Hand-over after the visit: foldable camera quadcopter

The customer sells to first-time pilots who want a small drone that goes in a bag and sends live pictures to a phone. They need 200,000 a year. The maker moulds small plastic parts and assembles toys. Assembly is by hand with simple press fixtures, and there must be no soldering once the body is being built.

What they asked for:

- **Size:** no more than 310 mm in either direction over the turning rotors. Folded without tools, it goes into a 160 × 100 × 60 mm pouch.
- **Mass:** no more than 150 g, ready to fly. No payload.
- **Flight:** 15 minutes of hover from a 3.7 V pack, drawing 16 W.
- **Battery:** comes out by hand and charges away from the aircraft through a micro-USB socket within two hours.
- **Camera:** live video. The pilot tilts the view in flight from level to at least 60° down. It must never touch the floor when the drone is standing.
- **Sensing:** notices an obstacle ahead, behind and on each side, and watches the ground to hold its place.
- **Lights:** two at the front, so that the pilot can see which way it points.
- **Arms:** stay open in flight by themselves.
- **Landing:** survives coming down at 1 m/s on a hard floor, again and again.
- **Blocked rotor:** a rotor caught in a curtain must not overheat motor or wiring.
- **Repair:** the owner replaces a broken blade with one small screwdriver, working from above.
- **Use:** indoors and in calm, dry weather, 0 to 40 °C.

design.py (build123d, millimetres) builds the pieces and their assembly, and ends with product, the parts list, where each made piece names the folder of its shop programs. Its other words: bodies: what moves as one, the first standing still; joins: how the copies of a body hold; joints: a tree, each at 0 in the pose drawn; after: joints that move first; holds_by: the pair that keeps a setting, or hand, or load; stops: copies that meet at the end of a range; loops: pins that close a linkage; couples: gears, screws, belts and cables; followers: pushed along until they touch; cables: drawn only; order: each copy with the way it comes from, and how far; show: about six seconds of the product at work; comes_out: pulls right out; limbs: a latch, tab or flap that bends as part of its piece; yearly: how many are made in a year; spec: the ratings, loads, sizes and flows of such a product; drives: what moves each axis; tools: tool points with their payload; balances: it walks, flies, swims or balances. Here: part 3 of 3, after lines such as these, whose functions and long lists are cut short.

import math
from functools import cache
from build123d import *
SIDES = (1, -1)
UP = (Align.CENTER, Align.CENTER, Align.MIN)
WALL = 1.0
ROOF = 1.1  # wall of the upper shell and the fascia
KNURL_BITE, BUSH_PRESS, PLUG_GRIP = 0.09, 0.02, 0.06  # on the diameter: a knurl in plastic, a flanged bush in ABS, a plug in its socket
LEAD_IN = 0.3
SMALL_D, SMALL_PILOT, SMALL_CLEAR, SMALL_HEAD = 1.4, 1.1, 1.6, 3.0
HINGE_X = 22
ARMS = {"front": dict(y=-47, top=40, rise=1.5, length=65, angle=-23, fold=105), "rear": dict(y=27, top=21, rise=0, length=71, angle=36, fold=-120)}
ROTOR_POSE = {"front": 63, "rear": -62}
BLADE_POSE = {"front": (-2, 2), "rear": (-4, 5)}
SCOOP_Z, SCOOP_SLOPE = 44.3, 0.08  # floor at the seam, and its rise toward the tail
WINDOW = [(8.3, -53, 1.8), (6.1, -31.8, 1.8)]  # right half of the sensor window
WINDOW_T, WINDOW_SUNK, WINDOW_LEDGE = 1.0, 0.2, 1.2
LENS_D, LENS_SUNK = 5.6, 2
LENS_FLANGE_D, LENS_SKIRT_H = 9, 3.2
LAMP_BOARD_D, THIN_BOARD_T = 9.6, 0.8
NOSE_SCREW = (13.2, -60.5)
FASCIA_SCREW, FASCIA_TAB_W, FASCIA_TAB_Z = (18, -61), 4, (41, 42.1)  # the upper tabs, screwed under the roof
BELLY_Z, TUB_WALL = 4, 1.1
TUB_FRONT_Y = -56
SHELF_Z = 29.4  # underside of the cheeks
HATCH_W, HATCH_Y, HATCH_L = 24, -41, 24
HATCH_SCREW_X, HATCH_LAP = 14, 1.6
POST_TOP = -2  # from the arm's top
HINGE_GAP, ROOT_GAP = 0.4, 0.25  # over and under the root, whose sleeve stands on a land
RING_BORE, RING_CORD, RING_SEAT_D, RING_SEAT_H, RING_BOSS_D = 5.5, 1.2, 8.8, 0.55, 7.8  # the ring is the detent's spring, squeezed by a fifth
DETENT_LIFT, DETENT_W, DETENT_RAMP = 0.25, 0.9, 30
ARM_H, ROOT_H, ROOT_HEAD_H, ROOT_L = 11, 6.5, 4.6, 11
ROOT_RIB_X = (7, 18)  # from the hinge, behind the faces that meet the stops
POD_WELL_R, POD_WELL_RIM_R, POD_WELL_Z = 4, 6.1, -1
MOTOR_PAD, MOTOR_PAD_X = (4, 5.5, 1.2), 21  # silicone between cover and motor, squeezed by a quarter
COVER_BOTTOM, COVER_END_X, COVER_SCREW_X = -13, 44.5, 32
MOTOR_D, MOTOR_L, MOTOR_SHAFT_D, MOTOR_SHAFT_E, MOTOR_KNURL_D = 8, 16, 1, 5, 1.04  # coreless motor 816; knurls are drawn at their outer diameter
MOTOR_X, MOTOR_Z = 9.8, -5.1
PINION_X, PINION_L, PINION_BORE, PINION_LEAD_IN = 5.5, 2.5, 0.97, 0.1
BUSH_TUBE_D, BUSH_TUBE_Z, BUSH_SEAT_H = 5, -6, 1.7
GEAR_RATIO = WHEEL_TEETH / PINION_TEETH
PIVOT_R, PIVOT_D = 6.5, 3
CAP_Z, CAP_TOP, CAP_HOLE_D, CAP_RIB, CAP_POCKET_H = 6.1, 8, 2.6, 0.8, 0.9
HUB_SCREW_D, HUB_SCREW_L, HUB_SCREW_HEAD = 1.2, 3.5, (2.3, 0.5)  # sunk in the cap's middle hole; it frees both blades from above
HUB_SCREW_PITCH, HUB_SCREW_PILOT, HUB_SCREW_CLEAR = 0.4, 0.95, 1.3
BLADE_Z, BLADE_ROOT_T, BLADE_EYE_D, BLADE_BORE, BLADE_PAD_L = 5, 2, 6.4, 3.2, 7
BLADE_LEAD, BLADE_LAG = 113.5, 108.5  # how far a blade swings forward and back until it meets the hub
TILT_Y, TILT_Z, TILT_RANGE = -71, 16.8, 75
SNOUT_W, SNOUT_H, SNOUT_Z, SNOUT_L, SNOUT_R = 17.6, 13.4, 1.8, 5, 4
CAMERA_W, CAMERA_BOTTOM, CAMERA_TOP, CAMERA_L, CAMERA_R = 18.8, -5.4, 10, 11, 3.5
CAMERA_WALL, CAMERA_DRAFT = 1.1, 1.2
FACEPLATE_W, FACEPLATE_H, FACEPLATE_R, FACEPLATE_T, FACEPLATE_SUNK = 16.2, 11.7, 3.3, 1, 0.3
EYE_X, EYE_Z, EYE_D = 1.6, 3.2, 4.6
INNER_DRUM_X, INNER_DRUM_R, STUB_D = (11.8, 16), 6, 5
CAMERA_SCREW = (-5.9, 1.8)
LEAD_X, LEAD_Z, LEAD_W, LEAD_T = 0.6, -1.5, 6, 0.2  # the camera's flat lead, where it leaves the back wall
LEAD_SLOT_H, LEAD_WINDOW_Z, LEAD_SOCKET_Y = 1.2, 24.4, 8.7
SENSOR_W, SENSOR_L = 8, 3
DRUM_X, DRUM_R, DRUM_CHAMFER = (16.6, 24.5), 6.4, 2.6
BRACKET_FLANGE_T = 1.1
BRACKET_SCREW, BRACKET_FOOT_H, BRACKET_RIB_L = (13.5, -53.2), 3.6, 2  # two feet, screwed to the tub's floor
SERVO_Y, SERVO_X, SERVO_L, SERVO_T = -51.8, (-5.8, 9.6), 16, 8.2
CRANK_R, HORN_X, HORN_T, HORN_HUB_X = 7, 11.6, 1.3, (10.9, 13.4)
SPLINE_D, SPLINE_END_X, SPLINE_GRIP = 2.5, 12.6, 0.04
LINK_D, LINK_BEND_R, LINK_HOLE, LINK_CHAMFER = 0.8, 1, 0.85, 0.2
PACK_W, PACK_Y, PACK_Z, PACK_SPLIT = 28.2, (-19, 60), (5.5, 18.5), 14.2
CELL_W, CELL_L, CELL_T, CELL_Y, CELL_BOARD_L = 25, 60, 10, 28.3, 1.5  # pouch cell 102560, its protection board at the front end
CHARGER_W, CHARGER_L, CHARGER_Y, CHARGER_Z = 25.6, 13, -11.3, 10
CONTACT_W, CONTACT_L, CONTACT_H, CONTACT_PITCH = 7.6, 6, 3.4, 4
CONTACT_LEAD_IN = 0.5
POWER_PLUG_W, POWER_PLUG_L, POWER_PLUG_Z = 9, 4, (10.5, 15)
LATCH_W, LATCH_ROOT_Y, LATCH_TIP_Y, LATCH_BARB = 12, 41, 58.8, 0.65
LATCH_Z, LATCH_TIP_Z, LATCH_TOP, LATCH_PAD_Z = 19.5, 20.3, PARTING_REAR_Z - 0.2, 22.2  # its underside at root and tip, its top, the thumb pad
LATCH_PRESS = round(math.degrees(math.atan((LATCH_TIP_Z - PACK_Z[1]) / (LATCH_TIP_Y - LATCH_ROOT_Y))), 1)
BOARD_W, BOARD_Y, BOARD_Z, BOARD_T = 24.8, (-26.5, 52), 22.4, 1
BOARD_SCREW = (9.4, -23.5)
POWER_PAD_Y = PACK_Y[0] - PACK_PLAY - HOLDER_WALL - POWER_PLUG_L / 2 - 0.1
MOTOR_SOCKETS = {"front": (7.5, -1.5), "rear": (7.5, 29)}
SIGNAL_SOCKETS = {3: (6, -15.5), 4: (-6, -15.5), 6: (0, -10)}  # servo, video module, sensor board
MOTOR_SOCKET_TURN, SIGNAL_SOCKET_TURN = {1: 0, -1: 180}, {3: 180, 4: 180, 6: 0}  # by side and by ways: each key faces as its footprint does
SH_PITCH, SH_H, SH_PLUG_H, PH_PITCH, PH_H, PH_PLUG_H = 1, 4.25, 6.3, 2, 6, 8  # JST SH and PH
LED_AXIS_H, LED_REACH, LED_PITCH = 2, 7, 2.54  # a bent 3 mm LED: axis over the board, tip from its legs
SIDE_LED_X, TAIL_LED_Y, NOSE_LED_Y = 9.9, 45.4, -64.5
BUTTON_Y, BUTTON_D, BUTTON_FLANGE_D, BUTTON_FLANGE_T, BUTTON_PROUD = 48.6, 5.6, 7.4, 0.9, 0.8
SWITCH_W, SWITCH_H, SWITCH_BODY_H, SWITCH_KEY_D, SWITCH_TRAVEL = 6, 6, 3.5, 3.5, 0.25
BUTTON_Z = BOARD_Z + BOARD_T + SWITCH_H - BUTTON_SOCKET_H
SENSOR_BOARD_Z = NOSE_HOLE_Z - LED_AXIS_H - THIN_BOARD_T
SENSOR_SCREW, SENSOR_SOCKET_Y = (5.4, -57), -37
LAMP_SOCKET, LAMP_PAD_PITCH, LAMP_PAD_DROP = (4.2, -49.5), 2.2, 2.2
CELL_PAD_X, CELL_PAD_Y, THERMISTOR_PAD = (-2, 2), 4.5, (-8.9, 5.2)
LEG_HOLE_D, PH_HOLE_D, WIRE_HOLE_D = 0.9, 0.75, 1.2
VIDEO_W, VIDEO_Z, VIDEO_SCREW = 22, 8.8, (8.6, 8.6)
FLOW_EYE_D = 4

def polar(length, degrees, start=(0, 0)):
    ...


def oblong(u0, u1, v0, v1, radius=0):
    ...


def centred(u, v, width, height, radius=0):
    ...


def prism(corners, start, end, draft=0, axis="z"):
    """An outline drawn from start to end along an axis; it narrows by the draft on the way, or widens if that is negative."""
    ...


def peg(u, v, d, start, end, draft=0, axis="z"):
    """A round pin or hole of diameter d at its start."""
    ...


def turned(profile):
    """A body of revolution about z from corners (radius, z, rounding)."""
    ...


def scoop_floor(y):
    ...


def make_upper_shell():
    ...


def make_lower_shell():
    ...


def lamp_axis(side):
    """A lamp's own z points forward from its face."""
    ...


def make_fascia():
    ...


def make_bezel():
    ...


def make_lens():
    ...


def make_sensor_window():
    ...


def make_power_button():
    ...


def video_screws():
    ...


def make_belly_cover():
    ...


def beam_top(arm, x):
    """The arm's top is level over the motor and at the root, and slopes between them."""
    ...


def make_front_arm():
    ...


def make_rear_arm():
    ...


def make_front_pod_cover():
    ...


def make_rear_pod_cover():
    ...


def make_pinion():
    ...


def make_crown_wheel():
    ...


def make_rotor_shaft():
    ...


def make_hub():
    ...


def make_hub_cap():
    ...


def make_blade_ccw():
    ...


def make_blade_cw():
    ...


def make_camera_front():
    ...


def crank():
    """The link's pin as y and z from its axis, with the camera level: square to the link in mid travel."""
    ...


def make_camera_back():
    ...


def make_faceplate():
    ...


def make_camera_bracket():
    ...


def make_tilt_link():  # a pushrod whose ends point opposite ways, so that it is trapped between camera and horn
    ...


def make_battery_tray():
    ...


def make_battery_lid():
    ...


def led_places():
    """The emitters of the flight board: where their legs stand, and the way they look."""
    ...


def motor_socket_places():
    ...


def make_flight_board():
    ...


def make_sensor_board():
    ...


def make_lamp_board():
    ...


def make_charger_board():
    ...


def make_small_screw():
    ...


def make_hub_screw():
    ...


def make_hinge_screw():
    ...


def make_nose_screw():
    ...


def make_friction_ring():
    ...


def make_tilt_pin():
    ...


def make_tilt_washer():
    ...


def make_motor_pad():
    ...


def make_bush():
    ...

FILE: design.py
def make_motor_can():
    with BuildPart() as can:
        with Locations((0, 0, -MOTOR_L)):
            Cylinder(MOTOR_D / 2, MOTOR_L, align=UP)
        fillet(can.edges().group_by(Axis.Z)[-1], 0.4)
        Cylinder(1.5, 0.5, align=UP)
        with Locations((0, 0, -MOTOR_L)):
            Cylinder(MOTOR_D / 2 - 0.5, 0.4, align=UP, mode=Mode.SUBTRACT)
        with Locations((0, 0, 0.5)):
            Hole(MOTOR_SHAFT_D / 2 + 0.03, MOTOR_L - 1.5)
    return can.part


def make_motor_shaft():
    with BuildPart() as shaft:
        with Locations((0, 0, 3 - MOTOR_L)):
            Cylinder(MOTOR_SHAFT_D / 2, MOTOR_L - 3 + MOTOR_SHAFT_E, align=UP)
        chamfer(shaft.edges().group_by(Axis.Z)[-1], 0.1)
        with Locations((0, 0, MOTOR_X - PINION_X - PINION_L)):
            Cylinder(MOTOR_KNURL_D / 2, PINION_L, align=UP)
    return shaft.part


def make_servo_case():
    with BuildPart() as case:
        add(prism(oblong(-SERVO_T / 2, SERVO_L - SERVO_T / 2, -SERVO_T / 2, SERVO_T / 2, 0.4), *SERVO_X, axis="x"))
        add(peg(0, 0, 5.6, SERVO_X[1], HORN_HUB_X[0] - 0.3, axis="x"))
        add(peg(0, 0, SPLINE_D + 0.1, SERVO_X[1] - 3, HORN_X, axis="x"), mode=Mode.SUBTRACT)
    return case.part


def make_servo_output():
    with BuildPart() as output:
        add(peg(0, 0, SPLINE_D, SERVO_X[1] - 2.9, SPLINE_END_X, axis="x"))
        chamfer(output.edges().sort_by(Axis.X)[-1], LEAD_IN / 2)
        add(peg(0, 0, HUB_SCREW_PILOT, SPLINE_END_X, SPLINE_END_X - HUB_SCREW_L, axis="x"), mode=Mode.SUBTRACT)
    return output.part


def make_servo_horn():
    with BuildPart() as horn:
        with BuildSketch(Plane.YZ.offset(HORN_X)):
            SlotCenterPoint(Vector(crank()) / 2, crank(), 2.8)
            with Locations(crank()):
                Circle(LINK_HOLE / 2, mode=Mode.SUBTRACT)
        extrude(amount=HORN_T)
        add(peg(0, 0, 4.2, *HORN_HUB_X, axis="x"))
        add([peg(0, 0, SPLINE_D - SPLINE_GRIP, HORN_HUB_X[0], SPLINE_END_X, axis="x"), peg(0, 0, HUB_SCREW_CLEAR, *HORN_HUB_X, axis="x")], mode=Mode.SUBTRACT)
    return horn.part


def make_camera_module():
    with BuildPart() as module:
        with Locations((0, 0, -SENSOR_L)):
            Box(SENSOR_W, SENSOR_W, SENSOR_L, align=UP)
        Cylinder(EYE_D / 2, CAMERA_WALL + 0.8, align=UP)
        with Locations((0, 0, CAMERA_WALL + 0.8)):
            CounterSinkHole(0.8, EYE_D / 2 - 0.6, 0.8, 140)
    return module.part


def make_video_module():
    with BuildPart() as module:
        with BuildSketch():
            RectangleRounded(VIDEO_W, VIDEO_W, 1.5)
            with Locations(*[(x, y - HATCH_Y) for x, y in video_screws()]):
                Circle(SMALL_CLEAR / 2, mode=Mode.SUBTRACT)
        extrude(amount=THIN_BOARD_T)
        add(prism(centred(1, 1, 11, 11, 0.5), THIN_BOARD_T, 2.2))  # shield
        add(prism(centred(LEAD_X, LEAD_SOCKET_Y, LEAD_W + 1.4, 3), THIN_BOARD_T, 2.8))  # socket of the camera's lead, open upward
        add(peg(8.6, 9, 1.6, THIN_BOARD_T, 16))  # antenna
        add([prism(centred(0, 0, 6.5, 6.5), 0, -3), peg(0, 0, FLOW_EYE_D, -3, BELLY_Z - 0.6 - VIDEO_Z)])  # downward camera
    return module.part


def make_cell():
    with BuildPart() as cell:
        Box(CELL_W, CELL_L, CELL_T, align=UP)
        fillet(cell.edges().filter_by(Axis.Y), 2.5)
        with Locations((0, -CELL_L / 2, CELL_T / 2)):
            Box(CELL_W - 5, CELL_BOARD_L, CELL_T / 2 - 1, align=(Align.CENTER, Align.MAX, Align.MIN))
    return cell.part

def make_power_socket():
    with BuildPart() as socket:
        Box(CONTACT_W, CONTACT_L, CONTACT_H, align=(Align.CENTER, Align.MIN, Align.MIN))
        add([prism(centred(side * CONTACT_PITCH / 2, CONTACT_H / 2, 0.7, 2.4), 0, CONTACT_L - 0.8, axis="y") for side in SIDES], mode=Mode.SUBTRACT)
        add([prism(centred(side * CONTACT_PITCH / 2, CONTACT_H / 2, 0.7 + 2 * CONTACT_LEAD_IN, 3), 0, CONTACT_LEAD_IN + 0.1, 45, "y") for side in SIDES], mode=Mode.SUBTRACT)
    return socket.part


def make_power_plug():
    """It hangs under the flight board on its two solder pins; its blades are pointed."""
    height, reach, board = POWER_PLUG_Z[1] - POWER_PLUG_Z[0], PACK_Y[0] + CONTACT_L - 0.8 - POWER_PAD_Y, BOARD_Z - POWER_PLUG_Z[0]
    with BuildPart() as plug:
        Box(POWER_PLUG_W, POWER_PLUG_L, height, align=UP)
        Box(CONTACT_PITCH + 2.4, 2.4, board, align=UP)
        for side in SIDES:
            blade = centred(side * CONTACT_PITCH / 2, CHARGER_Z + THIN_BOARD_T + CONTACT_H / 2 - POWER_PLUG_Z[0], 0.6, 2)
            add([prism(blade, 0, reach - 0.8, axis="y"), prism(blade, reach - 0.8, reach, 15, "y")])
            add(peg(side * CONTACT_PITCH / 2, 0, WIRE_HOLE_D - 0.2, board, board + BOARD_T + 0.8))
    return plug.part


def jst_socket(width, depth, height, legs=()):
    """A shrouded header with a slot for the plug's key."""
    with BuildPart() as socket:
        Box(width, depth, height, align=UP)
        add([prism(centred(0, 0, width - 1, depth - 1), 1.2, height), prism(centred(0, depth / 2, 1.2, 2), 2, height)], mode=Mode.SUBTRACT)
        for x in legs:
            add(prism(centred(x, 0, 0.5, 0.5), 0, -2.4))
    return socket.part


def jst_plug(width, depth, height, top):
    with BuildPart() as plug:
        add([prism(centred(0, 0, width - 1 + PLUG_GRIP, depth - 1 + PLUG_GRIP), 1.2, height), prism(centred(0, 0, width, depth), height, top)])
        add(prism(centred(0, depth / 2 - 0.5, 1, 0.9), 2.4, height))
    return plug.part


def make_motor_socket():
    return jst_socket(PH_PITCH + 3.9, 4.5, PH_H, (PH_PITCH / 2, -PH_PITCH / 2))


def make_motor_plug():
    return jst_plug(PH_PITCH + 3.9, 4.5, PH_H, PH_PLUG_H)


def make_signal_socket(ways):
    return jst_socket(ways * SH_PITCH + 2, 2.9, SH_H)


def make_signal_plug(ways):
    return jst_plug(ways * SH_PITCH + 2, 2.9, SH_H, SH_PLUG_H)


def make_bent_led():
    flange = LED_REACH - 5.2
    with BuildPart() as led:
        add(Location((flange, 0, LED_AXIS_H), (0, 90, 0)) * turned([(0, 0), (1.9, 0), (1.9, 1), (1.5, 1), (1.5, 5.2, 1.4), (0, 5.2)]))
        leg = [(flange, LED_AXIS_H + 0.25), (-0.25, LED_AXIS_H + 0.25), (-0.25, -1.8), (0.25, -1.8), (0.25, LED_AXIS_H - 0.25), (flange, LED_AXIS_H - 0.25)]
        add([prism(leg, side * LED_PITCH / 2 - 0.25, side * LED_PITCH / 2 + 0.25, axis="y") for side in SIDES])
    return led.part


def make_switch_body():
    with BuildPart() as body:
        Box(SWITCH_W, SWITCH_W, SWITCH_BODY_H, align=UP)
        with GridLocations(7.4, 4.5, 2, 2):
            Box(1.6, 0.7, 0.3, align=UP)
        with Locations((0, 0, SWITCH_BODY_H)):
            Hole(SWITCH_KEY_D / 2 + 0.1, 1.3)
    return body.part


def make_switch_key():
    with BuildPart() as key:
        with Locations((0, 0, SWITCH_BODY_H - 0.8)):
            Cylinder(SWITCH_KEY_D / 2, SWITCH_H - SWITCH_BODY_H + 0.8, align=UP)
        chamfer(key.edges().sort_by(Axis.Z)[-1], 0.15)
    return key.part


# ---------------------------------------------------------------- places

STATIONS = [(name, side) for name in ARMS for side in SIDES]
FLIP = Rot(180, 0, 0)
BOARD_TOP = BOARD_Z + BOARD_T
LAMP_BOARD_AT = Pos(0, 0, -LENS_SUNK - ROOF - LENS_SKIRT_H - THIN_BOARD_T)
CAMERA_AT = Pos(0, TILT_Y, TILT_Z)
SERVO_AT = Pos(0, SERVO_Y, TILT_Z)
MOTOR_AT = Location((MOTOR_X, 0, MOTOR_Z), (0, -90, 0))
WINDOW_AT = Location((0, WINDOW[0][1], scoop_floor(WINDOW[0][1]) - WINDOW_SUNK - WINDOW_T), (math.degrees(math.atan(SCOOP_SLOPE)), 0, 0)) * Pos(0, -WINDOW[0][1], 0)
MOTOR_SOCKETS_AT = [Location((x, y, BOARD_TOP), (0, 0, turn)) for x, y, turn in motor_socket_places()]
SIGNAL_SOCKETS_AT = {ways: Location((*place, BOARD_TOP), (0, 0, SIGNAL_SOCKET_TURN[ways])) for ways, place in SIGNAL_SOCKETS.items()}
SENSOR_SOCKET_AT = Pos(0, SENSOR_SOCKET_Y, SENSOR_BOARD_Z) * FLIP
LAMP_SOCKETS_AT = [Pos(side * LAMP_SOCKET[0], LAMP_SOCKET[1], SENSOR_BOARD_Z) * FLIP for side in SIDES]


def rotor_centre(name, side):
    arm = ARMS[name]
    x, y = polar(arm["length"], arm["angle"], (HINGE_X, arm["y"]))
    return side * x, y, arm["top"] + arm["rise"]


def arm_at(name, side):
    return Location(rotor_centre(name, side), (0, 0, 90 + side * (ARMS[name]["angle"] + 90)))


def rotor_at(name, side):
    return Location(rotor_centre(name, side), (0, 0, 90 + side * (ROTOR_POSE[name] - 90)))


def blades_at(name, side):
    return [rotor_at(name, side) * Rot(0, 0, turn) * Location((PIVOT_R, 0, BLADE_Z), (0, 0, side * swing)) for turn, swing in zip((0, 180), BLADE_POSE[name])]


def clockwise(name, side):
    return (name == "front") == (side > 0)


def hinge_at(name, side, z=0):
    return Pos(side * HINGE_X, ARMS[name]["y"], ARMS[name]["top"] + z)


def on_camera(x, y, z):
    """On the camera, with its own z looking forward."""
    return CAMERA_AT * Location((x, y, z), (90, 0, 0))


if __name__ == "__main__":
    front_arm, rear_arm, front_cover, rear_cover = make_front_arm(), make_rear_arm(), make_front_pod_cover(), make_rear_pod_cover()
    can, motor_shaft, pinion, wheel, shaft, bush = make_motor_can(), make_motor_shaft(), make_pinion(), make_crown_wheel(), make_rotor_shaft(), make_bush()
    hub, cap, blade_cw, blade_ccw, ring = make_hub(), make_hub_cap(), make_blade_cw(), make_blade_ccw(), make_friction_ring()
    bezel, lens, lamp_board, led, pin = make_bezel(), make_lens(), make_lamp_board(), make_bent_led(), make_tilt_pin()
    screw, hub_screw, hinge_screw, nose_screw, washer = make_small_screw(), make_hub_screw(), make_hinge_screw(), make_nose_screw(), make_tilt_washer()
    motor_socket, motor_plug, sensor_socket, sensor_plug = make_motor_socket(), make_motor_plug(), make_signal_socket(6), make_signal_plug(6)
    lamp_socket, lamp_plug, motor_pad = make_signal_socket(2), make_signal_plug(2), make_motor_pad()
    face_y = FACEPLATE_SUNK - SNOUT_L
    assembly = Compound(children=[
        Location() * make_lower_shell(),  # Lower shell-1
        Location() * make_upper_shell(),  # Upper shell-1
        Location() * make_fascia(),  # Fascia-1
        Location() * make_belly_cover(),  # Belly cover-1
        WINDOW_AT * make_sensor_window(),  # Sensor window-1
        Pos(0, BUTTON_Y, BUTTON_Z) * make_power_button(),  # Power button-1
        *[lamp_axis(side) * bezel for side in SIDES],  # Bezel
        *[lamp_axis(side) * lens for side in SIDES],  # Lens
        *[lamp_axis(side) * LAMP_BOARD_AT * lamp_board for side in SIDES],  # Lamp board
        *[arm_at("front", side) * front_arm for side in SIDES],  # Front arm
        *[arm_at("rear", side) * rear_arm for side in SIDES],  # Rear arm
        *[arm_at("front", side) * front_cover for side in SIDES],  # Front pod cover
        *[arm_at("rear", side) * rear_cover for side in SIDES],  # Rear pod cover
        *[arm_at(*s) * Pos(COVER_SCREW_X, 0, 1.3 - ARM_H) * FLIP * screw for s in STATIONS],  # Cover screw
        *[hinge_at(*s, (HINGE_GAP - RING_SEAT_H) / 2) * ring for s in STATIONS],  # Friction ring
        *[hinge_at(*s, POST_TOP - WALL) * FLIP * hinge_screw for s in STATIONS],  # Hinge screw
        *[arm_at(*s) * Pos(MOTOR_PAD_X, 0, WALL - ARM_H) * motor_pad for s in STATIONS],  # Motor pad
        *[arm_at(*s) * MOTOR_AT * can for s in STATIONS],  # Motor can
        *[arm_at(*s) * MOTOR_AT * motor_shaft for s in STATIONS],  # Motor shaft
        *[arm_at(*s) * MOTOR_AT * Location((0, 0, MOTOR_X - PINION_X - PINION_L), (0, 0, 180)) * pinion for s in STATIONS],  # Pinion
        *[arm_at(*s) * wheel for s in STATIONS],  # Crown wheel
        *[arm_at(*s) * Pos(0, 0, POD_WELL_Z) * bush for s in STATIONS],  # Upper bush
        *[arm_at(*s) * Pos(0, 0, BUSH_TUBE_Z) * FLIP * bush for s in STATIONS],  # Lower bush
        *[rotor_at(*s) * shaft for s in STATIONS],  # Rotor shaft
        *[rotor_at(*s) * hub for s in STATIONS],  # Hub
        *[rotor_at(*s) * cap for s in STATIONS],  # Hub cap
        *[rotor_at(*s) * Pos(0, 0, CAP_TOP - CAP_POCKET_H) * hub_screw for s in STATIONS],  # Hub screw
        *[at * blade_cw for s in STATIONS if clockwise(*s) for at in blades_at(*s)],  # Blade CW
        *[at * blade_ccw for s in STATIONS if not clockwise(*s) for at in blades_at(*s)],  # Blade CCW
        Location() * make_camera_bracket(),  # Camera bracket-1
        *[Pos(side * NOSE_SCREW[0], NOSE_SCREW[1], SHELF_Z - BRACKET_FLANGE_T) * FLIP * nose_screw for side in SIDES],  # Nose screw
        *[Pos(side * BRACKET_SCREW[0], BRACKET_SCREW[1], BELLY_Z) * FLIP * screw for side in SIDES],  # Bracket screw
        *[Pos(side * FASCIA_SCREW[0], FASCIA_SCREW[1], FASCIA_TAB_Z[0]) * FLIP * screw for side in SIDES],  # Fascia screw
        *[CAMERA_AT * Location((side * INNER_DRUM_X[1], 0, 0), (0, side * 90, 0)) * washer for side in SIDES],  # Tilt washer
        *[Location((side * DRUM_X[1], TILT_Y, TILT_Z), (0, -side * 90, 0)) * pin for side in SIDES],  # Tilt pin
        CAMERA_AT * make_camera_front(),  # Camera front-1
        CAMERA_AT * make_camera_back(),  # Camera back-1
        on_camera(0, face_y, SNOUT_Z) * make_faceplate(),  # Faceplate-1
        on_camera(EYE_X, face_y + CAMERA_WALL, EYE_Z) * make_camera_module(),  # Camera module-1
        on_camera(CAMERA_SCREW[0], WALL, CAMERA_SCREW[1]) * FLIP * screw,  # Camera screw-1
        SERVO_AT * make_servo_case(),  # Servo case-1
        SERVO_AT * make_servo_output(),  # Servo output-1
        SERVO_AT * make_servo_horn(),  # Servo horn-1
        SERVO_AT * Location((HORN_HUB_X[1], 0, 0), (0, 90, 0)) * hub_screw,  # Horn screw-1
        CAMERA_AT * Pos(0, *crank()) * make_tilt_link(),  # Tilt link-1
        Pos(0, 0, BOARD_Z) * make_flight_board(),  # Flight board-1
        *[Pos(side * BOARD_SCREW[0], BOARD_SCREW[1], BOARD_TOP) * screw for side in SIDES],  # Board screw
        *[at * motor_socket for at in MOTOR_SOCKETS_AT],  # Motor socket
        *[at * motor_plug for at in MOTOR_SOCKETS_AT],  # Motor plug
        SIGNAL_SOCKETS_AT[3] * make_signal_socket(3),  # Servo socket-1
        SIGNAL_SOCKETS_AT[3] * make_signal_plug(3),  # Servo plug-1
        SIGNAL_SOCKETS_AT[4] * make_signal_socket(4),  # Video socket-1
        SIGNAL_SOCKETS_AT[4] * make_signal_plug(4),  # Video plug-1
        *[at * sensor_socket for at in (SIGNAL_SOCKETS_AT[6], SENSOR_SOCKET_AT)],  # Sensor socket
        *[at * sensor_plug for at in (SIGNAL_SOCKETS_AT[6], SENSOR_SOCKET_AT)],  # Sensor plug
        *[Location((x, y, BOARD_TOP), (0, 0, way)) * led for x, y, way in led_places()],  # Infrared LED
        Location((0, NOSE_LED_Y, SENSOR_BOARD_Z + THIN_BOARD_T), (0, 0, -90)) * led,  # Infrared LED-4
        *[at * lamp_socket for at in LAMP_SOCKETS_AT],  # Lamp socket
        *[at * lamp_plug for at in LAMP_SOCKETS_AT],  # Lamp plug
        Pos(0, BUTTON_Y, BOARD_TOP) * make_switch_body(),  # Switch body-1
        Pos(0, BUTTON_Y, BOARD_TOP) * make_switch_key(),  # Switch key-1
        Pos(0, 0, SENSOR_BOARD_Z) * make_sensor_board(),  # Sensor board-1
        *[Pos(side * SENSOR_SCREW[0], SENSOR_SCREW[1], SENSOR_BOARD_Z) * FLIP * screw for side in SIDES],  # Sensor screw
        Pos(0, HATCH_Y, VIDEO_Z) * make_video_module(),  # Video module-1
        *[Pos(x, y, VIDEO_Z + THIN_BOARD_T) * screw for x, y in video_screws()],  # Video screw
        *[Pos(side * HATCH_SCREW_X, HATCH_Y, BELLY_Z - WALL) * FLIP * screw for side in SIDES],  # Belly screw
        Pos(0, POWER_PAD_Y, POWER_PLUG_Z[0]) * make_power_plug(),  # Power plug-1
        Location() * make_battery_tray(),  # Battery tray-1
        Location() * make_battery_lid(),  # Battery lid-1
        Pos(0, CELL_Y, PACK_Z[0] + WALL) * make_cell(),  # Cell-1
        Pos(0, CHARGER_Y, CHARGER_Z) * make_charger_board(),  # Charger board-1
        Pos(0, PACK_Y[0] + 0.2, CHARGER_Z + THIN_BOARD_T) * make_power_socket(),  # Power socket-1
    ])


# ---------------------------------------------------------------- the product

SHELL, DARK, BLACK = "#3d3e40 plastic", "#2b2c2d plastic", "#1c1c1d plastic"
MOTOR = "coreless motor 8 x 16, shaft 1 with a knurled end, 3.7 V, 50000 rpm, two CW and two CCW"
SERVO = "hobby servo 2 g, case without ears, plastic gears, 3.7 V, 0.02 N m"
SWITCH = "tactile switch 6 x 6 x 6, surface mount, 1.6 N"
SCREW = {"bought": "TAPPING 1.4x4", "finish": "blackened steel"}
LOW_SCREW = {
    "bought": "thread-forming screw 1.2 x 3.5, low head 2.3 x 0.5, cross recess", "material": "steel", "finish": "blackened steel", "grams": 0.04,
    "threads": [{"male": True, "d": HUB_SCREW_D, "pitch": -HUB_SCREW_PITCH, "from": [0, 0, 0], "to": [0, 0, -HUB_SCREW_L]}]}
BUSH = {"bought": "flanged sintered bush 1.5 x 3 x 2, flange 4 x 0.5", "material": "sintered bronze, oil-soaked", "finish": "bronze", "grams": 0.08}


def made(name, material, finish, **words):
    return {name: {"folder": name.lower().replace(" ", "_"), "material": material, "finish": finish, **words}}


def bought(name, what, material, finish, grams):
    return {name: {"bought": what, "material": material, "finish": finish, "grams": grams}}


PIECES = {
    **made("Lower shell", "ABS", SHELL), **made("Upper shell", "ABS", SHELL), **made("Fascia", "ABS", SHELL), **made("Belly cover", "ABS", SHELL),
    **made("Sensor window", "PC", "#47484a plastic"), **made("Power button", "ABS", BLACK),
    **made("Bezel", "ABS", "#c9cbcd plastic"), **made("Lens", "PC", "white plastic"),
    **made("Front arm", "ABS", SHELL), **made("Rear arm", "ABS", SHELL), **made("Front pod cover", "ABS", SHELL), **made("Rear pod cover", "ABS", SHELL),
    **made("Pinion", "PA6", "#e6dfc8 plastic"), **made("Crown wheel", "acetal (POM)", "white plastic"), **made("Rotor shaft", "stainless steel 304", "steel"),
    **made("Hub", "PA6", DARK), **made("Hub cap", "PA6", DARK), **made("Blade CW", "PP", SHELL), **made("Blade CCW", "PP", SHELL),
    **made("Camera bracket", "ABS", SHELL), **made("Camera front", "ABS", DARK), **made("Camera back", "ABS", DARK),
    **made("Faceplate", "ABS", "#c9cbcd plastic"), **made("Tilt link", "stainless steel 304", "steel"),
    **made("Battery tray", "ABS", SHELL), **made("Battery lid", "ABS", SHELL, set=True),
    **made("Flight board", "FR4", "green"), **made("Sensor board", "FR4", "green"), **made("Lamp board", "FR4", "white"), **made("Charger board", "FR4", "green"),
    **{f"{use} screw": SCREW for use in ("Cover", "Camera", "Board", "Sensor", "Video", "Belly", "Bracket", "Fascia")},
    "Hub screw": LOW_SCREW, "Horn screw": LOW_SCREW,
    "Hinge screw": {"bought": "TAPPING 1.7x5", "finish": "blackened steel"},
    "Nose screw": {"bought": "TAPPING 1.7x7", "finish": "blackened steel"},
    **bought("Friction ring", "O-ring 5.5 x 1.2, silicone 40 Shore A", "silicone", "black rubber", 0.03),
    **bought("Tilt washer", "self-adhesive PU foam washer 7 x 2.6 x 1", "foam", "black foam", 0.01),
    **bought("Tilt pin", "grooved pin 2 x 12, half-length grooves, steel, ISO 8741", "mild steel", "zinc steel", 0.29),
    **bought("Motor pad", "self-adhesive silicone pad 4 x 5.5 x 1.2, 50 Shore A, 200 C", "silicone", "black rubber", 0.03),
    "Upper bush": BUSH, "Lower bush": BUSH,
    **bought("Motor can", MOTOR, "steel, nickel plated", "nickel", 3.4), **bought("Motor shaft", MOTOR, "stainless steel", "steel", 0.15),
    **bought("Servo case", SERVO, "ABS", BLACK, 1.9), **bought("Servo output", SERVO, "pom", "white plastic", 0.04),
    **bought("Servo horn", "single-arm horn for a 2 g servo, hole 0.85 at radius 7", "pom", "white plastic", 0.06),
    **bought("Camera module", "camera module 720p, 8 x 8, with flat lead 6 x 0.2 x 95", "plastic, glass", "#8ea6bf plastic", 0.4),
    **bought("Video module", "Wi-Fi video module 2.4 GHz with optical flow camera and antenna, 3.7 V 0.9 W", "FR4", "#1d4f8c plastic", 2.2),
    **bought("Cell", "lithium polymer pouch cell 102560, 3.7 V, 1800 mAh label, 15 C, with protection board and thermistor", "foil pouch, lithium polymer", "silver foil", 27),
    **bought("Power socket", "blade battery connector, 2 poles, pitch 4, 10 A, female, lead-in 0.5", "PA6, brass", BLACK, 0.3),
    **bought("Power plug", "blade battery connector, 2 poles, pitch 4, 10 A, male, for a board", "PA6, brass", BLACK, 0.6),
    **bought("Motor socket", "JST PH header B2B-PH-K, 2 A", "PA6", "white plastic", 0.12), **bought("Motor plug", "JST PH plug PHR-2, 2 A", "PA6", "white plastic", 0.1),
    **{k: v for use, ways in (("Servo", 3), ("Video", 4), ("Sensor", 6), ("Lamp", 2)) for k, v in {
        **bought(f"{use} socket", f"JST SH header BM0{ways}B-SRSS-TB, 1 A", "PA6", "white plastic", 0.07),
        **bought(f"{use} plug", f"JST SH plug SHR-0{ways}V-S, 1 A", "PA6", "white plastic", 0.05)}.items()},
    **bought("Infrared LED", "infrared LED 3 mm, 940 nm, 50 mA, 20 degree beam, in a black sleeve, legs bent", "epoxy", "#0b0b10 plastic", 0.1),
    **bought("Switch body", SWITCH, "pa6", BLACK, 0.25), **bought("Switch key", SWITCH, "pom", "grey plastic", 0.025),
}

SIDE_NAMES = {1: "right", -1: "left"}
X, Y, Z = [1, 0, 0], [0, 1, 0], [0, 0, 1]
FOLDED_ROTOR = {"front": 37, "rear": -8}  # how the hub is turned before an arm folds
FOLDED_BLADES = (-90, 90)


def against(way):
    return [-v for v in way]


def point(place, *local):
    return list((place * Pos(*local)).position)


def heading(place, *local):
    return list(Vector(point(place, *local)) - place.position)


def put(copies, way, travel):
    return {"put": [copies] if isinstance(copies, str) else copies, "from": way, "travel": travel}


def group(name, first, *steps):
    return {"group": name, "steps": [{"put": [first] if isinstance(first, str) else first}, *steps]}


def copies(name, count):
    return [f"{name}-{k + 1}" for k in range(count)]


def cable(d, colour, *through):
    return {"d": d, "finish": f"{colour} plastic", "through": [list(stop) for stop in through]}


def ribbon(colours, *through):
    """Cores that lie side by side along x, at the pitch of their plug."""
    shifts = [(k - (len(colours) - 1) / 2) * SH_PITCH for k in range(len(colours))]
    return [cable(0.6, colour, *(("frame", [x + shift, y, z], way) for (x, y, z), way in through)) for colour, shift in zip(colours, shifts)]


def motor_leads(name, side, body):
    """From the motor's cap along the channel, round the root's sleeve and over to the plug; they lie free beside the hinge, where the folding flank sweeps by."""
    at, arm, plug = arm_at(name, side), ARMS[name], MOTOR_SOCKETS[name]
    near, far = (arm["length"] - x for x in ROOT_RIB_X)
    out, leads = -side if name == "front" else side, []
    exit_x, exit_y, exit_slant = (3, 3.3, 1.1) if name == "front" else (2.5, 4.6, 1)
    for pole, colour in zip(SIDES, ("black", "white") if clockwise(name, side) else ("blue", "red")):
        z, top = -(ROOT_HEAD_H + ROOT_H) / 2 + 0.42 * pole, BOARD_TOP + PH_PLUG_H
        in_arm = [((MOTOR_X + MOTOR_L - 0.4, pole * 1.6, MOTOR_Z), X), ((COVER_SCREW_X, pole * 2.7, MOTOR_Z), X), ((far, pole * 0.5, z + beam_top(arm, far)), X)]
        in_arm += [((near, out * 1.4, z - arm["rise"]), X), ((arm["length"] - exit_x, out * exit_y, z - arm["rise"]), (1, out * exit_slant, 0))]
        z += arm["top"]
        if name == "front":
            in_body = [((11.5, -33, z), Y), ((plug[0] + pole + 1, -7, top + 4), Y)]
        else:
            in_body = [((15, 26, z + 1), (-0.5, 1, 0.6)), ((15.3, 28.5 - 0.6 * pole, 23), (0, -0.3, 1)), ((11.5 + pole, 28 - 0.6 * pole, top + 4), against(X))]
        in_body.append(((plug[0] + pole * PH_PITCH / 2, plug[1], top), against(Z)))
        stops = [(body, point(at, *p), heading(at, *way)) for p, way in in_arm]
        leads.append(cable(0.7, colour, *stops, *(("frame", [side * p[0], *p[1:]], [side * way[0], *way[1:]]) for p, way in in_body)))
    return leads


BODIES, JOINS, JOINTS, STOPS, FOLLOWERS, COUPLES, DRIVES, ARM_STEPS, MOTOR_LEADS, STOWED, FOLDED, SPIN = {"frame": ["Lower shell-1"]}, [], [], [], [], [], [], [], [], {}, {}, {}
for n, (name, side) in enumerate(STATIONS, 1):
    arm, label, at = ARMS[name], f"{name} {SIDE_NAMES[side]}", arm_at(name, side)
    beam_copy, cover_copy = (f"{name.title()} {piece}-{2 - n % 2}" for piece in ("arm", "pod cover"))
    blades = [f"Blade {'CW' if clockwise(name, side) else 'CCW'}-{k + 2 * (name == 'rear')}" for k in (1, 2)]
    fold, rotor, motor = (f"{label} {part}" for part in ("arm", "rotor", "motor"))
    BODIES[fold] = [beam_copy, cover_copy, *(f"{piece}-{n}" for piece in ("Cover screw", "Motor can", "Motor pad", "Upper bush", "Lower bush"))]
    BODIES[rotor] = [f"{piece}-{n}" for piece in ("Rotor shaft", "Crown wheel", "Hub", "Hub cap", "Hub screw")]
    BODIES[motor] = [f"Motor shaft-{n}", f"Pinion-{n}"]
    JOINS += [[f"Upper bush-{n}", beam_copy, "press"], [f"Lower bush-{n}", beam_copy, "press"], [cover_copy, beam_copy, "snap"], [f"Motor pad-{n}", cover_copy, "glue"], [f"Motor can-{n}", beam_copy, "press"]]
    JOINS += [[f"Pinion-{n}", f"Motor shaft-{n}", "press"], [f"Crown wheel-{n}", f"Rotor shaft-{n}", "press"], [f"Hub-{n}", f"Rotor shaft-{n}", "press"]]
    stowed = {rotor: side * FOLDED_ROTOR[name], **{f"{label} blade {k + 1}": side * swing for k, swing in enumerate(FOLDED_BLADES)}}
    JOINTS.append({
        "name": fold, "type": "turn-slide", "on": "frame", "moves": fold, "at": point(hinge_at(name, side)), "axis": Z,
        "range": {"turn": sorted((0, side * arm["fold"])), "slide": [0, DETENT_LIFT]}, "after": stowed, "lifted": True, "holds_by": [f"Friction ring-{n}", beam_copy]})
    FOLLOWERS.append({"joint": f"{fold}.slide", "between": [beam_copy, "Lower shell-1"], "toward": -1})
    JOINTS.append({"name": rotor, "type": "hinge", "on": fold, "moves": rotor, "at": point(at), "axis": Z})
    JOINTS.append({"name": motor, "type": "hinge", "on": fold, "moves": motor, "at": point(at * MOTOR_AT), "axis": heading(at, *X)})
    for k, (blade, pivot, swung) in enumerate(zip(blades, blades_at(name, side), BLADE_POSE[name]), 1):
        ends = [end - side * swung for end in ((-BLADE_LEAD, BLADE_LAG) if clockwise(name, side) else (-BLADE_LAG, BLADE_LEAD))]
        BODIES[f"{label} blade {k}"] = [blade]
        JOINTS.append({"name": f"{label} blade {k}", "type": "hinge", "on": rotor, "moves": f"{label} blade {k}", "at": point(pivot), "axis": Z, "range": ends})
        STOPS += [{"joint": f"{label} blade {k}", "at": end, "between": [blade, f"Hub-{n}"]} for end in ends]
    STOPS += [{"joint": f"{fold}.turn", "at": end, "between": [beam_copy, "Upper shell-1" if name == "front" else "Lower shell-1"]} for end in (0, side * arm["fold"])]
    COUPLES.append({"follows": motor, "drive": rotor, "ratio": GEAR_RATIO, "between": [f"Pinion-{n}", f"Crown wheel-{n}"]})
    DRIVES.append({"joint": rotor, "by": [f"Motor can-{n}", f"Motor shaft-{n}"], "rated": 0.0035, "peak": 0.0047, "speed": 46200, "brake": False})
    ARM_STEPS.append(group(
        fold, beam_copy, put(f"Upper bush-{n}", Z, 8), put(f"Lower bush-{n}", against(Z), 12),
        group(motor, [f"Motor can-{n}", f"Motor shaft-{n}"], put(f"Pinion-{n}", heading(at, *against(X)), 6)), put(f"@{motor}", against(Z), 16),
        group(f"{label} wheel", f"Rotor shaft-{n}", put(f"Crown wheel-{n}", Z, 20)), put(f"@{label} wheel", against(Z), 22),
        put(f"Hub-{n}", Z, 8),  # against an anvil under the shaft, before the pod is closed
        group(f"{label} cover", cover_copy, put(f"Motor pad-{n}", Z, 6)), put(f"@{label} cover", against(Z), 14), put(f"Cover screw-{n}", against(Z), 10),
        put(blades, Z, 8), put(f"Hub cap-{n}", Z, 8), put(f"Hub screw-{n}", Z, 8)))
    ARM_STEPS.append(put(f"@{fold}", Z, 45))
    MOTOR_LEADS += motor_leads(name, side, fold)
    STOWED |= stowed
    FOLDED[f"{fold}.turn"] = side * arm["fold"]
    SPIN[rotor] = -1440 if clockwise(name, side) else 1440

SOCKETS = [*copies("Motor socket", 4), "Servo socket-1", "Video socket-1", "Sensor socket-1"]
SOLDERED = [*SOCKETS, *copies("Infrared LED", 3)]
UPPER_SOCKETS = ["Sensor socket-2", *copies("Lamp socket", 2)]
CAMERA_PIN, HORN_PIN = (Pos(x, *crank()) for x in ((CAMERA_W - CAMERA_WALL) / 2, HORN_X + HORN_T / 2))
SIGNAL_TOP = BOARD_TOP + SH_PLUG_H
CELL_LEAD_Z = PACK_Z[0] + WALL + CELL_T - 2
LEAD_IN_CAMERA = [(FACEPLATE_SUNK + CAMERA_WALL + SENSOR_L - SNOUT_L, 0, Y), (CAMERA_L - 2, LEAD_Z, Y), (CAMERA_L, LEAD_Z, Y)]
LEAD_IN_BODY = [
    (TUB_FRONT_Y - WALL, LEAD_WINDOW_Z, Y), (-42, 23.4, Y), (-40.8, 24.6, Z), (-42, 25.8, against(Y)), (-53, 26, against(Y)), (-54.2, 27.2, Z), (-53, 28.4, Y), (-42, 28, Y),
    (-36.5, 22, [0, 0.5, -1]), (HATCH_Y + LEAD_SOCKET_Y, VIDEO_Z + 2.8, against(Z))]


def lamp_leads(side):
    """From the lamp board to its plug, with a loop that lets it be plugged in while the top lies open."""
    leads = []
    for pole, colour in zip(SIDES, ("red", "black")):
        start = point(lamp_axis(side) * LAMP_BOARD_AT, -pole * LAMP_PAD_PITCH / 2, -LAMP_PAD_DROP, 0)
        way = [(17.5, -59, start[2], Y), (14.4, -50, 31, [-0.2 * side, 1, -0.5]), (10.5, -44.5, 27.5, [-side, -0.2, -0.2]), (*LAMP_SOCKET, SENSOR_BOARD_Z - SH_PLUG_H, Z)]
        leads.append(cable(0.6, colour, ("frame", start, Y), *(("frame", [side * x - pole * SH_PITCH / 2, y, z - 0.7 * pole * (k == 2)], to) for k, (x, y, z, to) in enumerate(way))))
    return leads


product = {
    "name": "Folding camera quadcopter",
    "yearly": 200000,
    "balances": True,
    "pieces": PIECES,
    "bodies": {
        **BODIES,
        "camera": ["Camera front-1", "Camera back-1", "Faceplate-1", "Camera module-1", "Camera screw-1", *copies("Tilt washer", 2)],
        "servo horn": ["Servo output-1", "Servo horn-1", "Horn screw-1"],
        "tilt link": ["Tilt link-1"],
        "battery": ["Battery tray-1", "Battery lid-1", "Cell-1", "Charger board-1", "Power socket-1"],
        "power key": ["Power button-1", "Switch key-1"],
    },
    "joins": [
        *JOINS,
        *[[f"{piece}-{n}", "Fascia-1", "glue"] for piece in ("Bezel", "Lens") for n in (1, 2)],
        *[[f"Lamp board-{n}", f"Lens-{n}", "glue"] for n in (1, 2)],
        *[[f"Tilt pin-{n}", "Camera bracket-1", "press"] for n in (1, 2)],
        ["Sensor window-1", "Upper shell-1", "glue"],
        *[[copy, "Camera front-1", "glue"] for copy in ("Faceplate-1", "Camera module-1", *copies("Tilt washer", 2))],
        ["Servo case-1", "Camera bracket-1", "snap"],
        ["Servo horn-1", "Servo output-1", "press"],
        *[[copy, "Flight board-1", "solder"] for copy in (*SOLDERED, "Switch body-1", "Power plug-1")],
        *[[copy, "Sensor board-1", "solder"] for copy in (*UPPER_SOCKETS, "Infrared LED-4")],
        *[[copy.replace("socket", "plug"), copy, "press"] for copy in (*SOCKETS, *UPPER_SOCKETS)],  # plugged in, and kept by the housing's own detent
        ["Power button-1", "Switch key-1", "press"],
        ["Battery lid-1", "Battery tray-1", "weld"],  # ultrasonic; the lid is moulded with an energy director and drawn as welded
        ["Cell-1", "Battery tray-1", "glue"],  # thin double-sided tape under one flat face
        ["Power socket-1", "Charger board-1", "solder"],
    ],
    "joints": [
        *JOINTS,
        {"name": "camera tilt", "type": "hinge", "on": "frame", "moves": "camera", "at": point(CAMERA_AT), "axis": X, "range": [0, TILT_RANGE]},
        {"name": "servo horn", "type": "hinge", "on": "frame", "moves": "servo horn", "at": point(SERVO_AT, HORN_X, 0, 0), "axis": X},
        {"name": "tilt link", "type": "hinge", "on": "servo horn", "moves": "tilt link", "at": point(SERVO_AT * HORN_PIN), "axis": X},
        {"name": "battery", "type": "slide", "on": "frame", "moves": "battery", "at": [0, CELL_Y, PACK_SPLIT], "axis": Y, "range": [0, 75], "comes_out": True, "after": {"battery latch": LATCH_PRESS}, "holds_by": ["Battery lid-1", "Upper shell-1"]},
        {"name": "power key", "type": "slide", "on": "frame", "moves": "power key", "at": [0, BUTTON_Y, BOARD_TOP + SWITCH_H], "axis": against(Z), "range": [0, SWITCH_TRAVEL], "holds_by": ["Switch key-1", "Switch body-1"]},
    ],
    "limbs": [{
        "name": "battery latch", "of": "Battery lid-1", "box": [[-LATCH_W / 2 - 0.2, LATCH_ROOT_Y + 0.1, LATCH_Z - 0.2], [LATCH_W / 2 + 0.2, PACK_Y[1], LATCH_PAD_Z + 2]],
        "at": [0, LATCH_ROOT_Y + 0.1, (LATCH_Z + LATCH_TOP) / 2], "axis": against(X), "range": [0, LATCH_PRESS]}],
    "loops": [{"between": ["tilt link", "camera"], "at": point(CAMERA_AT * CAMERA_PIN), "axis": X}],
    "stops": STOPS,
    "followers": FOLLOWERS,
    "couples": COUPLES,
    "drives": [*DRIVES, {"joint": "camera tilt", "by": ["Servo case-1", "Servo output-1"], "rated": 0.007, "peak": 0.02, "speed": 60, "brake": False}],
    "tools": [{"on": "Camera module-1", "at": point(CAMERA_AT, EYE_X, -SNOUT_L, EYE_Z), "payload_kg": 0}],

    # Rails: VBAT, 3.7 V and 8 A at full throttle, from the cell through its protection board, a 10 A fuse and the blade connector, whose pins are soldered into the flight board's planes;
    #   VSW, 3.7 V and 1 A, behind the power key's transistor; +3V0, 60 mA, from the regulator.
    # The pack, once pulled, takes 5 V and 1.1 A at its own micro-USB socket. A switching charger gives the cell 1.2 A, about 100 minutes, and stops outside 0 to 45 C by the cell's thermistor.
    # Motors: 1.8 A each at full throttle, VBAT against Q1 to Q4 (22 A) with flywheel diodes, two leads to a PH plug at J1 to J4. No brakes, no encoders.
    #   The crown wheel reverses the hand: clockwise rotors take the CCW motors (seen from the shaft's end; white on plus, black), the others the CW motors (red on plus, blue).
    #   A blocked one would draw up to 7.8 A. Each source has a 20 mOhm shunt; the controller reads their sum every millisecond, ramps the duty at the start,
    #   and takes all gates low within 20 ms when the sum stands 2 A over what the duties call for.
    # Tilt servo: VSW and a pulse from the controller, three cores to J5. Video module: VSW and a serial line, four cores to J6.
    # The camera's flat lead slides in the bracket's slot as the camera tilts; its fold over the servo lets it be plugged into the video module outside the hatch.
    # Sensor board: six cores to J7, for the front and side infrared receivers, the forward emitter (Q8) and both headlights (Q9), which plug into it.
    #   This ribbon comes with the sensor board, is plugged into J7 with the top lying beside the body, and then folds under the roof.
    # Side and tail emitters (Q5 to Q7), tail receiver, status lamp, motion sensor, pressure sensor, radio and power key sit on the flight board.
    # Stop: the radio's stop command, a lost link or the power key takes all four gates low; pulling the pack isolates the aircraft.
    "cables": [
        *MOTOR_LEADS,
        *[lead for side in SIDES for lead in lamp_leads(side)],
        *[cable(d, colour, ("battery", [x, CELL_Y - CELL_L / 2 - CELL_BOARD_L, CELL_LEAD_Z], against(Y)), ("battery", [x, CHARGER_Y + y, CHARGER_Z + THIN_BOARD_T], against(Z)))
          for d, colour, (x, y) in zip((1.2, 1.2, 0.6), ("red", "black", "white"), (*((x, CELL_PAD_Y) for x in CELL_PAD_X), THERMISTOR_PAD))],
        *ribbon(("red", "black", "yellow", "blue", "white", "black"),
                ((*SIGNAL_SOCKETS[6], SIGNAL_TOP), Z), ((0, -6, 33.5), Y), ((0, 10, 33), Y), ((0, 13, 36), Z), ((0, 10, 39), [0, -1, 0.15]), ((0, -22, 43.5), against(Y)), ((0, -28, 38), against(Z)),
                ((0, -32.5, 26.8), against(Y)), ((0, SENSOR_SOCKET_Y, SENSOR_BOARD_Z - SH_PLUG_H), Z)),
        *ribbon(("white", "yellow", "black", "red"),
                ((-5, -31.5, VIDEO_Z + THIN_BOARD_T), Z), ((-5.5, -31.5, 29), Z), ((-6, -23.5, 37), Y), ((*SIGNAL_SOCKETS[4], SIGNAL_TOP), against(Z))),
        *ribbon(("orange", "red", "brown"),
                ((5, SERVO_Y - SERVO_T / 2 + SERVO_L, TILT_Z), Y), ((5.5, -31.5, 26), Z), ((6, -23.5, 37), Y), ((*SIGNAL_SOCKETS[3], SIGNAL_TOP), against(Z))),
        cable(LEAD_T, "#8a5a1e", *(("camera", point(CAMERA_AT, LEAD_X, y, z), way) for y, z, way in LEAD_IN_CAMERA), *(("frame", [LEAD_X, y, z], way) for y, z, way in LEAD_IN_BODY)),
    ],
    "order": [
        {"put": ["Lower shell-1"]},
        group(
            "gimbal", "Camera bracket-1",
            group(
                "camera", "Camera front-1", put("Camera module-1", Y, 10), put("Faceplate-1", against(Y), 5),
                put("Camera back-1", Y, 10), put("Camera screw-1", Y, 18), put("Tilt link-1", X, 10), put("Tilt washer-1", X, 5), put("Tilt washer-2", against(X), 5)),
            put("@camera", against(Y), 35),
            put("Tilt pin-1", X, 15),
            put("Tilt pin-2", against(X), 15),
            put(["Servo case-1", "Servo output-1"], Y, 22),
            put("Servo horn-1", X, 8),
            put("Horn screw-1", X, 10)),
        put("@gimbal", against(Y), 32),
        put(copies("Bracket screw", 2), against(Z), 10),
        group("belly", "Belly cover-1", put("Video module-1", Z, 12), put(copies("Video screw", 2), Z, 20)),
        put("@belly", against(Z), 24),  # with the camera's lead plugged in
        put(copies("Belly screw", 2), against(Z), 10),
        group("flight board", "Flight board-1", put(SOLDERED, Z, 10), put("Power plug-1", against(Z), 8), put(["Switch body-1", "Switch key-1"], Z, 10), put("Power button-1", Z, 8)),
        put("@flight board", Z, 30),
        put(copies("Board screw", 2), Z, 20),
        *ARM_STEPS,
        put(copies("Friction ring", 4), Z, 30),
        group(
            "top", "Upper shell-1", put("Sensor window-1", Z, 8),
            group(
                "sensor board", "Sensor board-1", put("Infrared LED-4", Z, 8), put(UPPER_SOCKETS, against(Z), 8),
                put("Sensor plug-2", against(Z), 10)),  # while the board lies flat: once screwed in, its socket overhangs the bosses
            put("@sensor board", against(Z), 25), put(copies("Sensor screw", 2), against(Z), 25),
            group("nose", "Fascia-1", put(copies("Bezel", 2), against(Y), 6), put(copies("Lens", 2), Y, 18), put(copies("Lamp board", 2), Y, 15)),
            put("@nose", against(Y), 12), put(copies("Fascia screw", 2), against(Z), 25),
            put(copies("Lamp plug", 2), against(Z), 20)),
        put([copy.replace("socket", "plug") for copy in SOCKETS], Z, 25),
        put("@top", Z, 35),
        put(copies("Hinge screw", 4), against(Z), 45),
        put(copies("Nose screw", 2), against(Z), 40),
        group(
            "battery", "Battery tray-1", put("Cell-1", Z, 15),
            group("charger", "Charger board-1", put("Power socket-1", Z, 6)), put("@charger", Z, 12), put("Battery lid-1", Z, 12)),
        put("@battery", Y, 80),
    ],
    "show": [
        {"move": {"power key": SWITCH_TRAVEL}, "seconds": 0.2},
        {"move": {"power key": 0}, "light": True, "seconds": 0.2},
        {"move": {**{rotor: turn / 2 for rotor, turn in SPIN.items()}, "camera tilt": TILT_RANGE}, "seconds": 1.6, "steady": True},
        {"move": {**SPIN, "camera tilt": 0}, "seconds": 1.6, "steady": True},
        {"move": {joint: value + SPIN.get(joint, 0) for joint, value in STOWED.items()}, "seconds": 0.8},
        {"move": {joint: value for joint, value in FOLDED.items() if "rear" in joint}, "seconds": 1},
        {"move": {joint: value for joint, value in FOLDED.items() if "front" in joint}, "seconds": 1},
    ],
    "spec": {"grams": 112, "volts": 3.7, "watts": 16, "run_hours": 0.25},
}
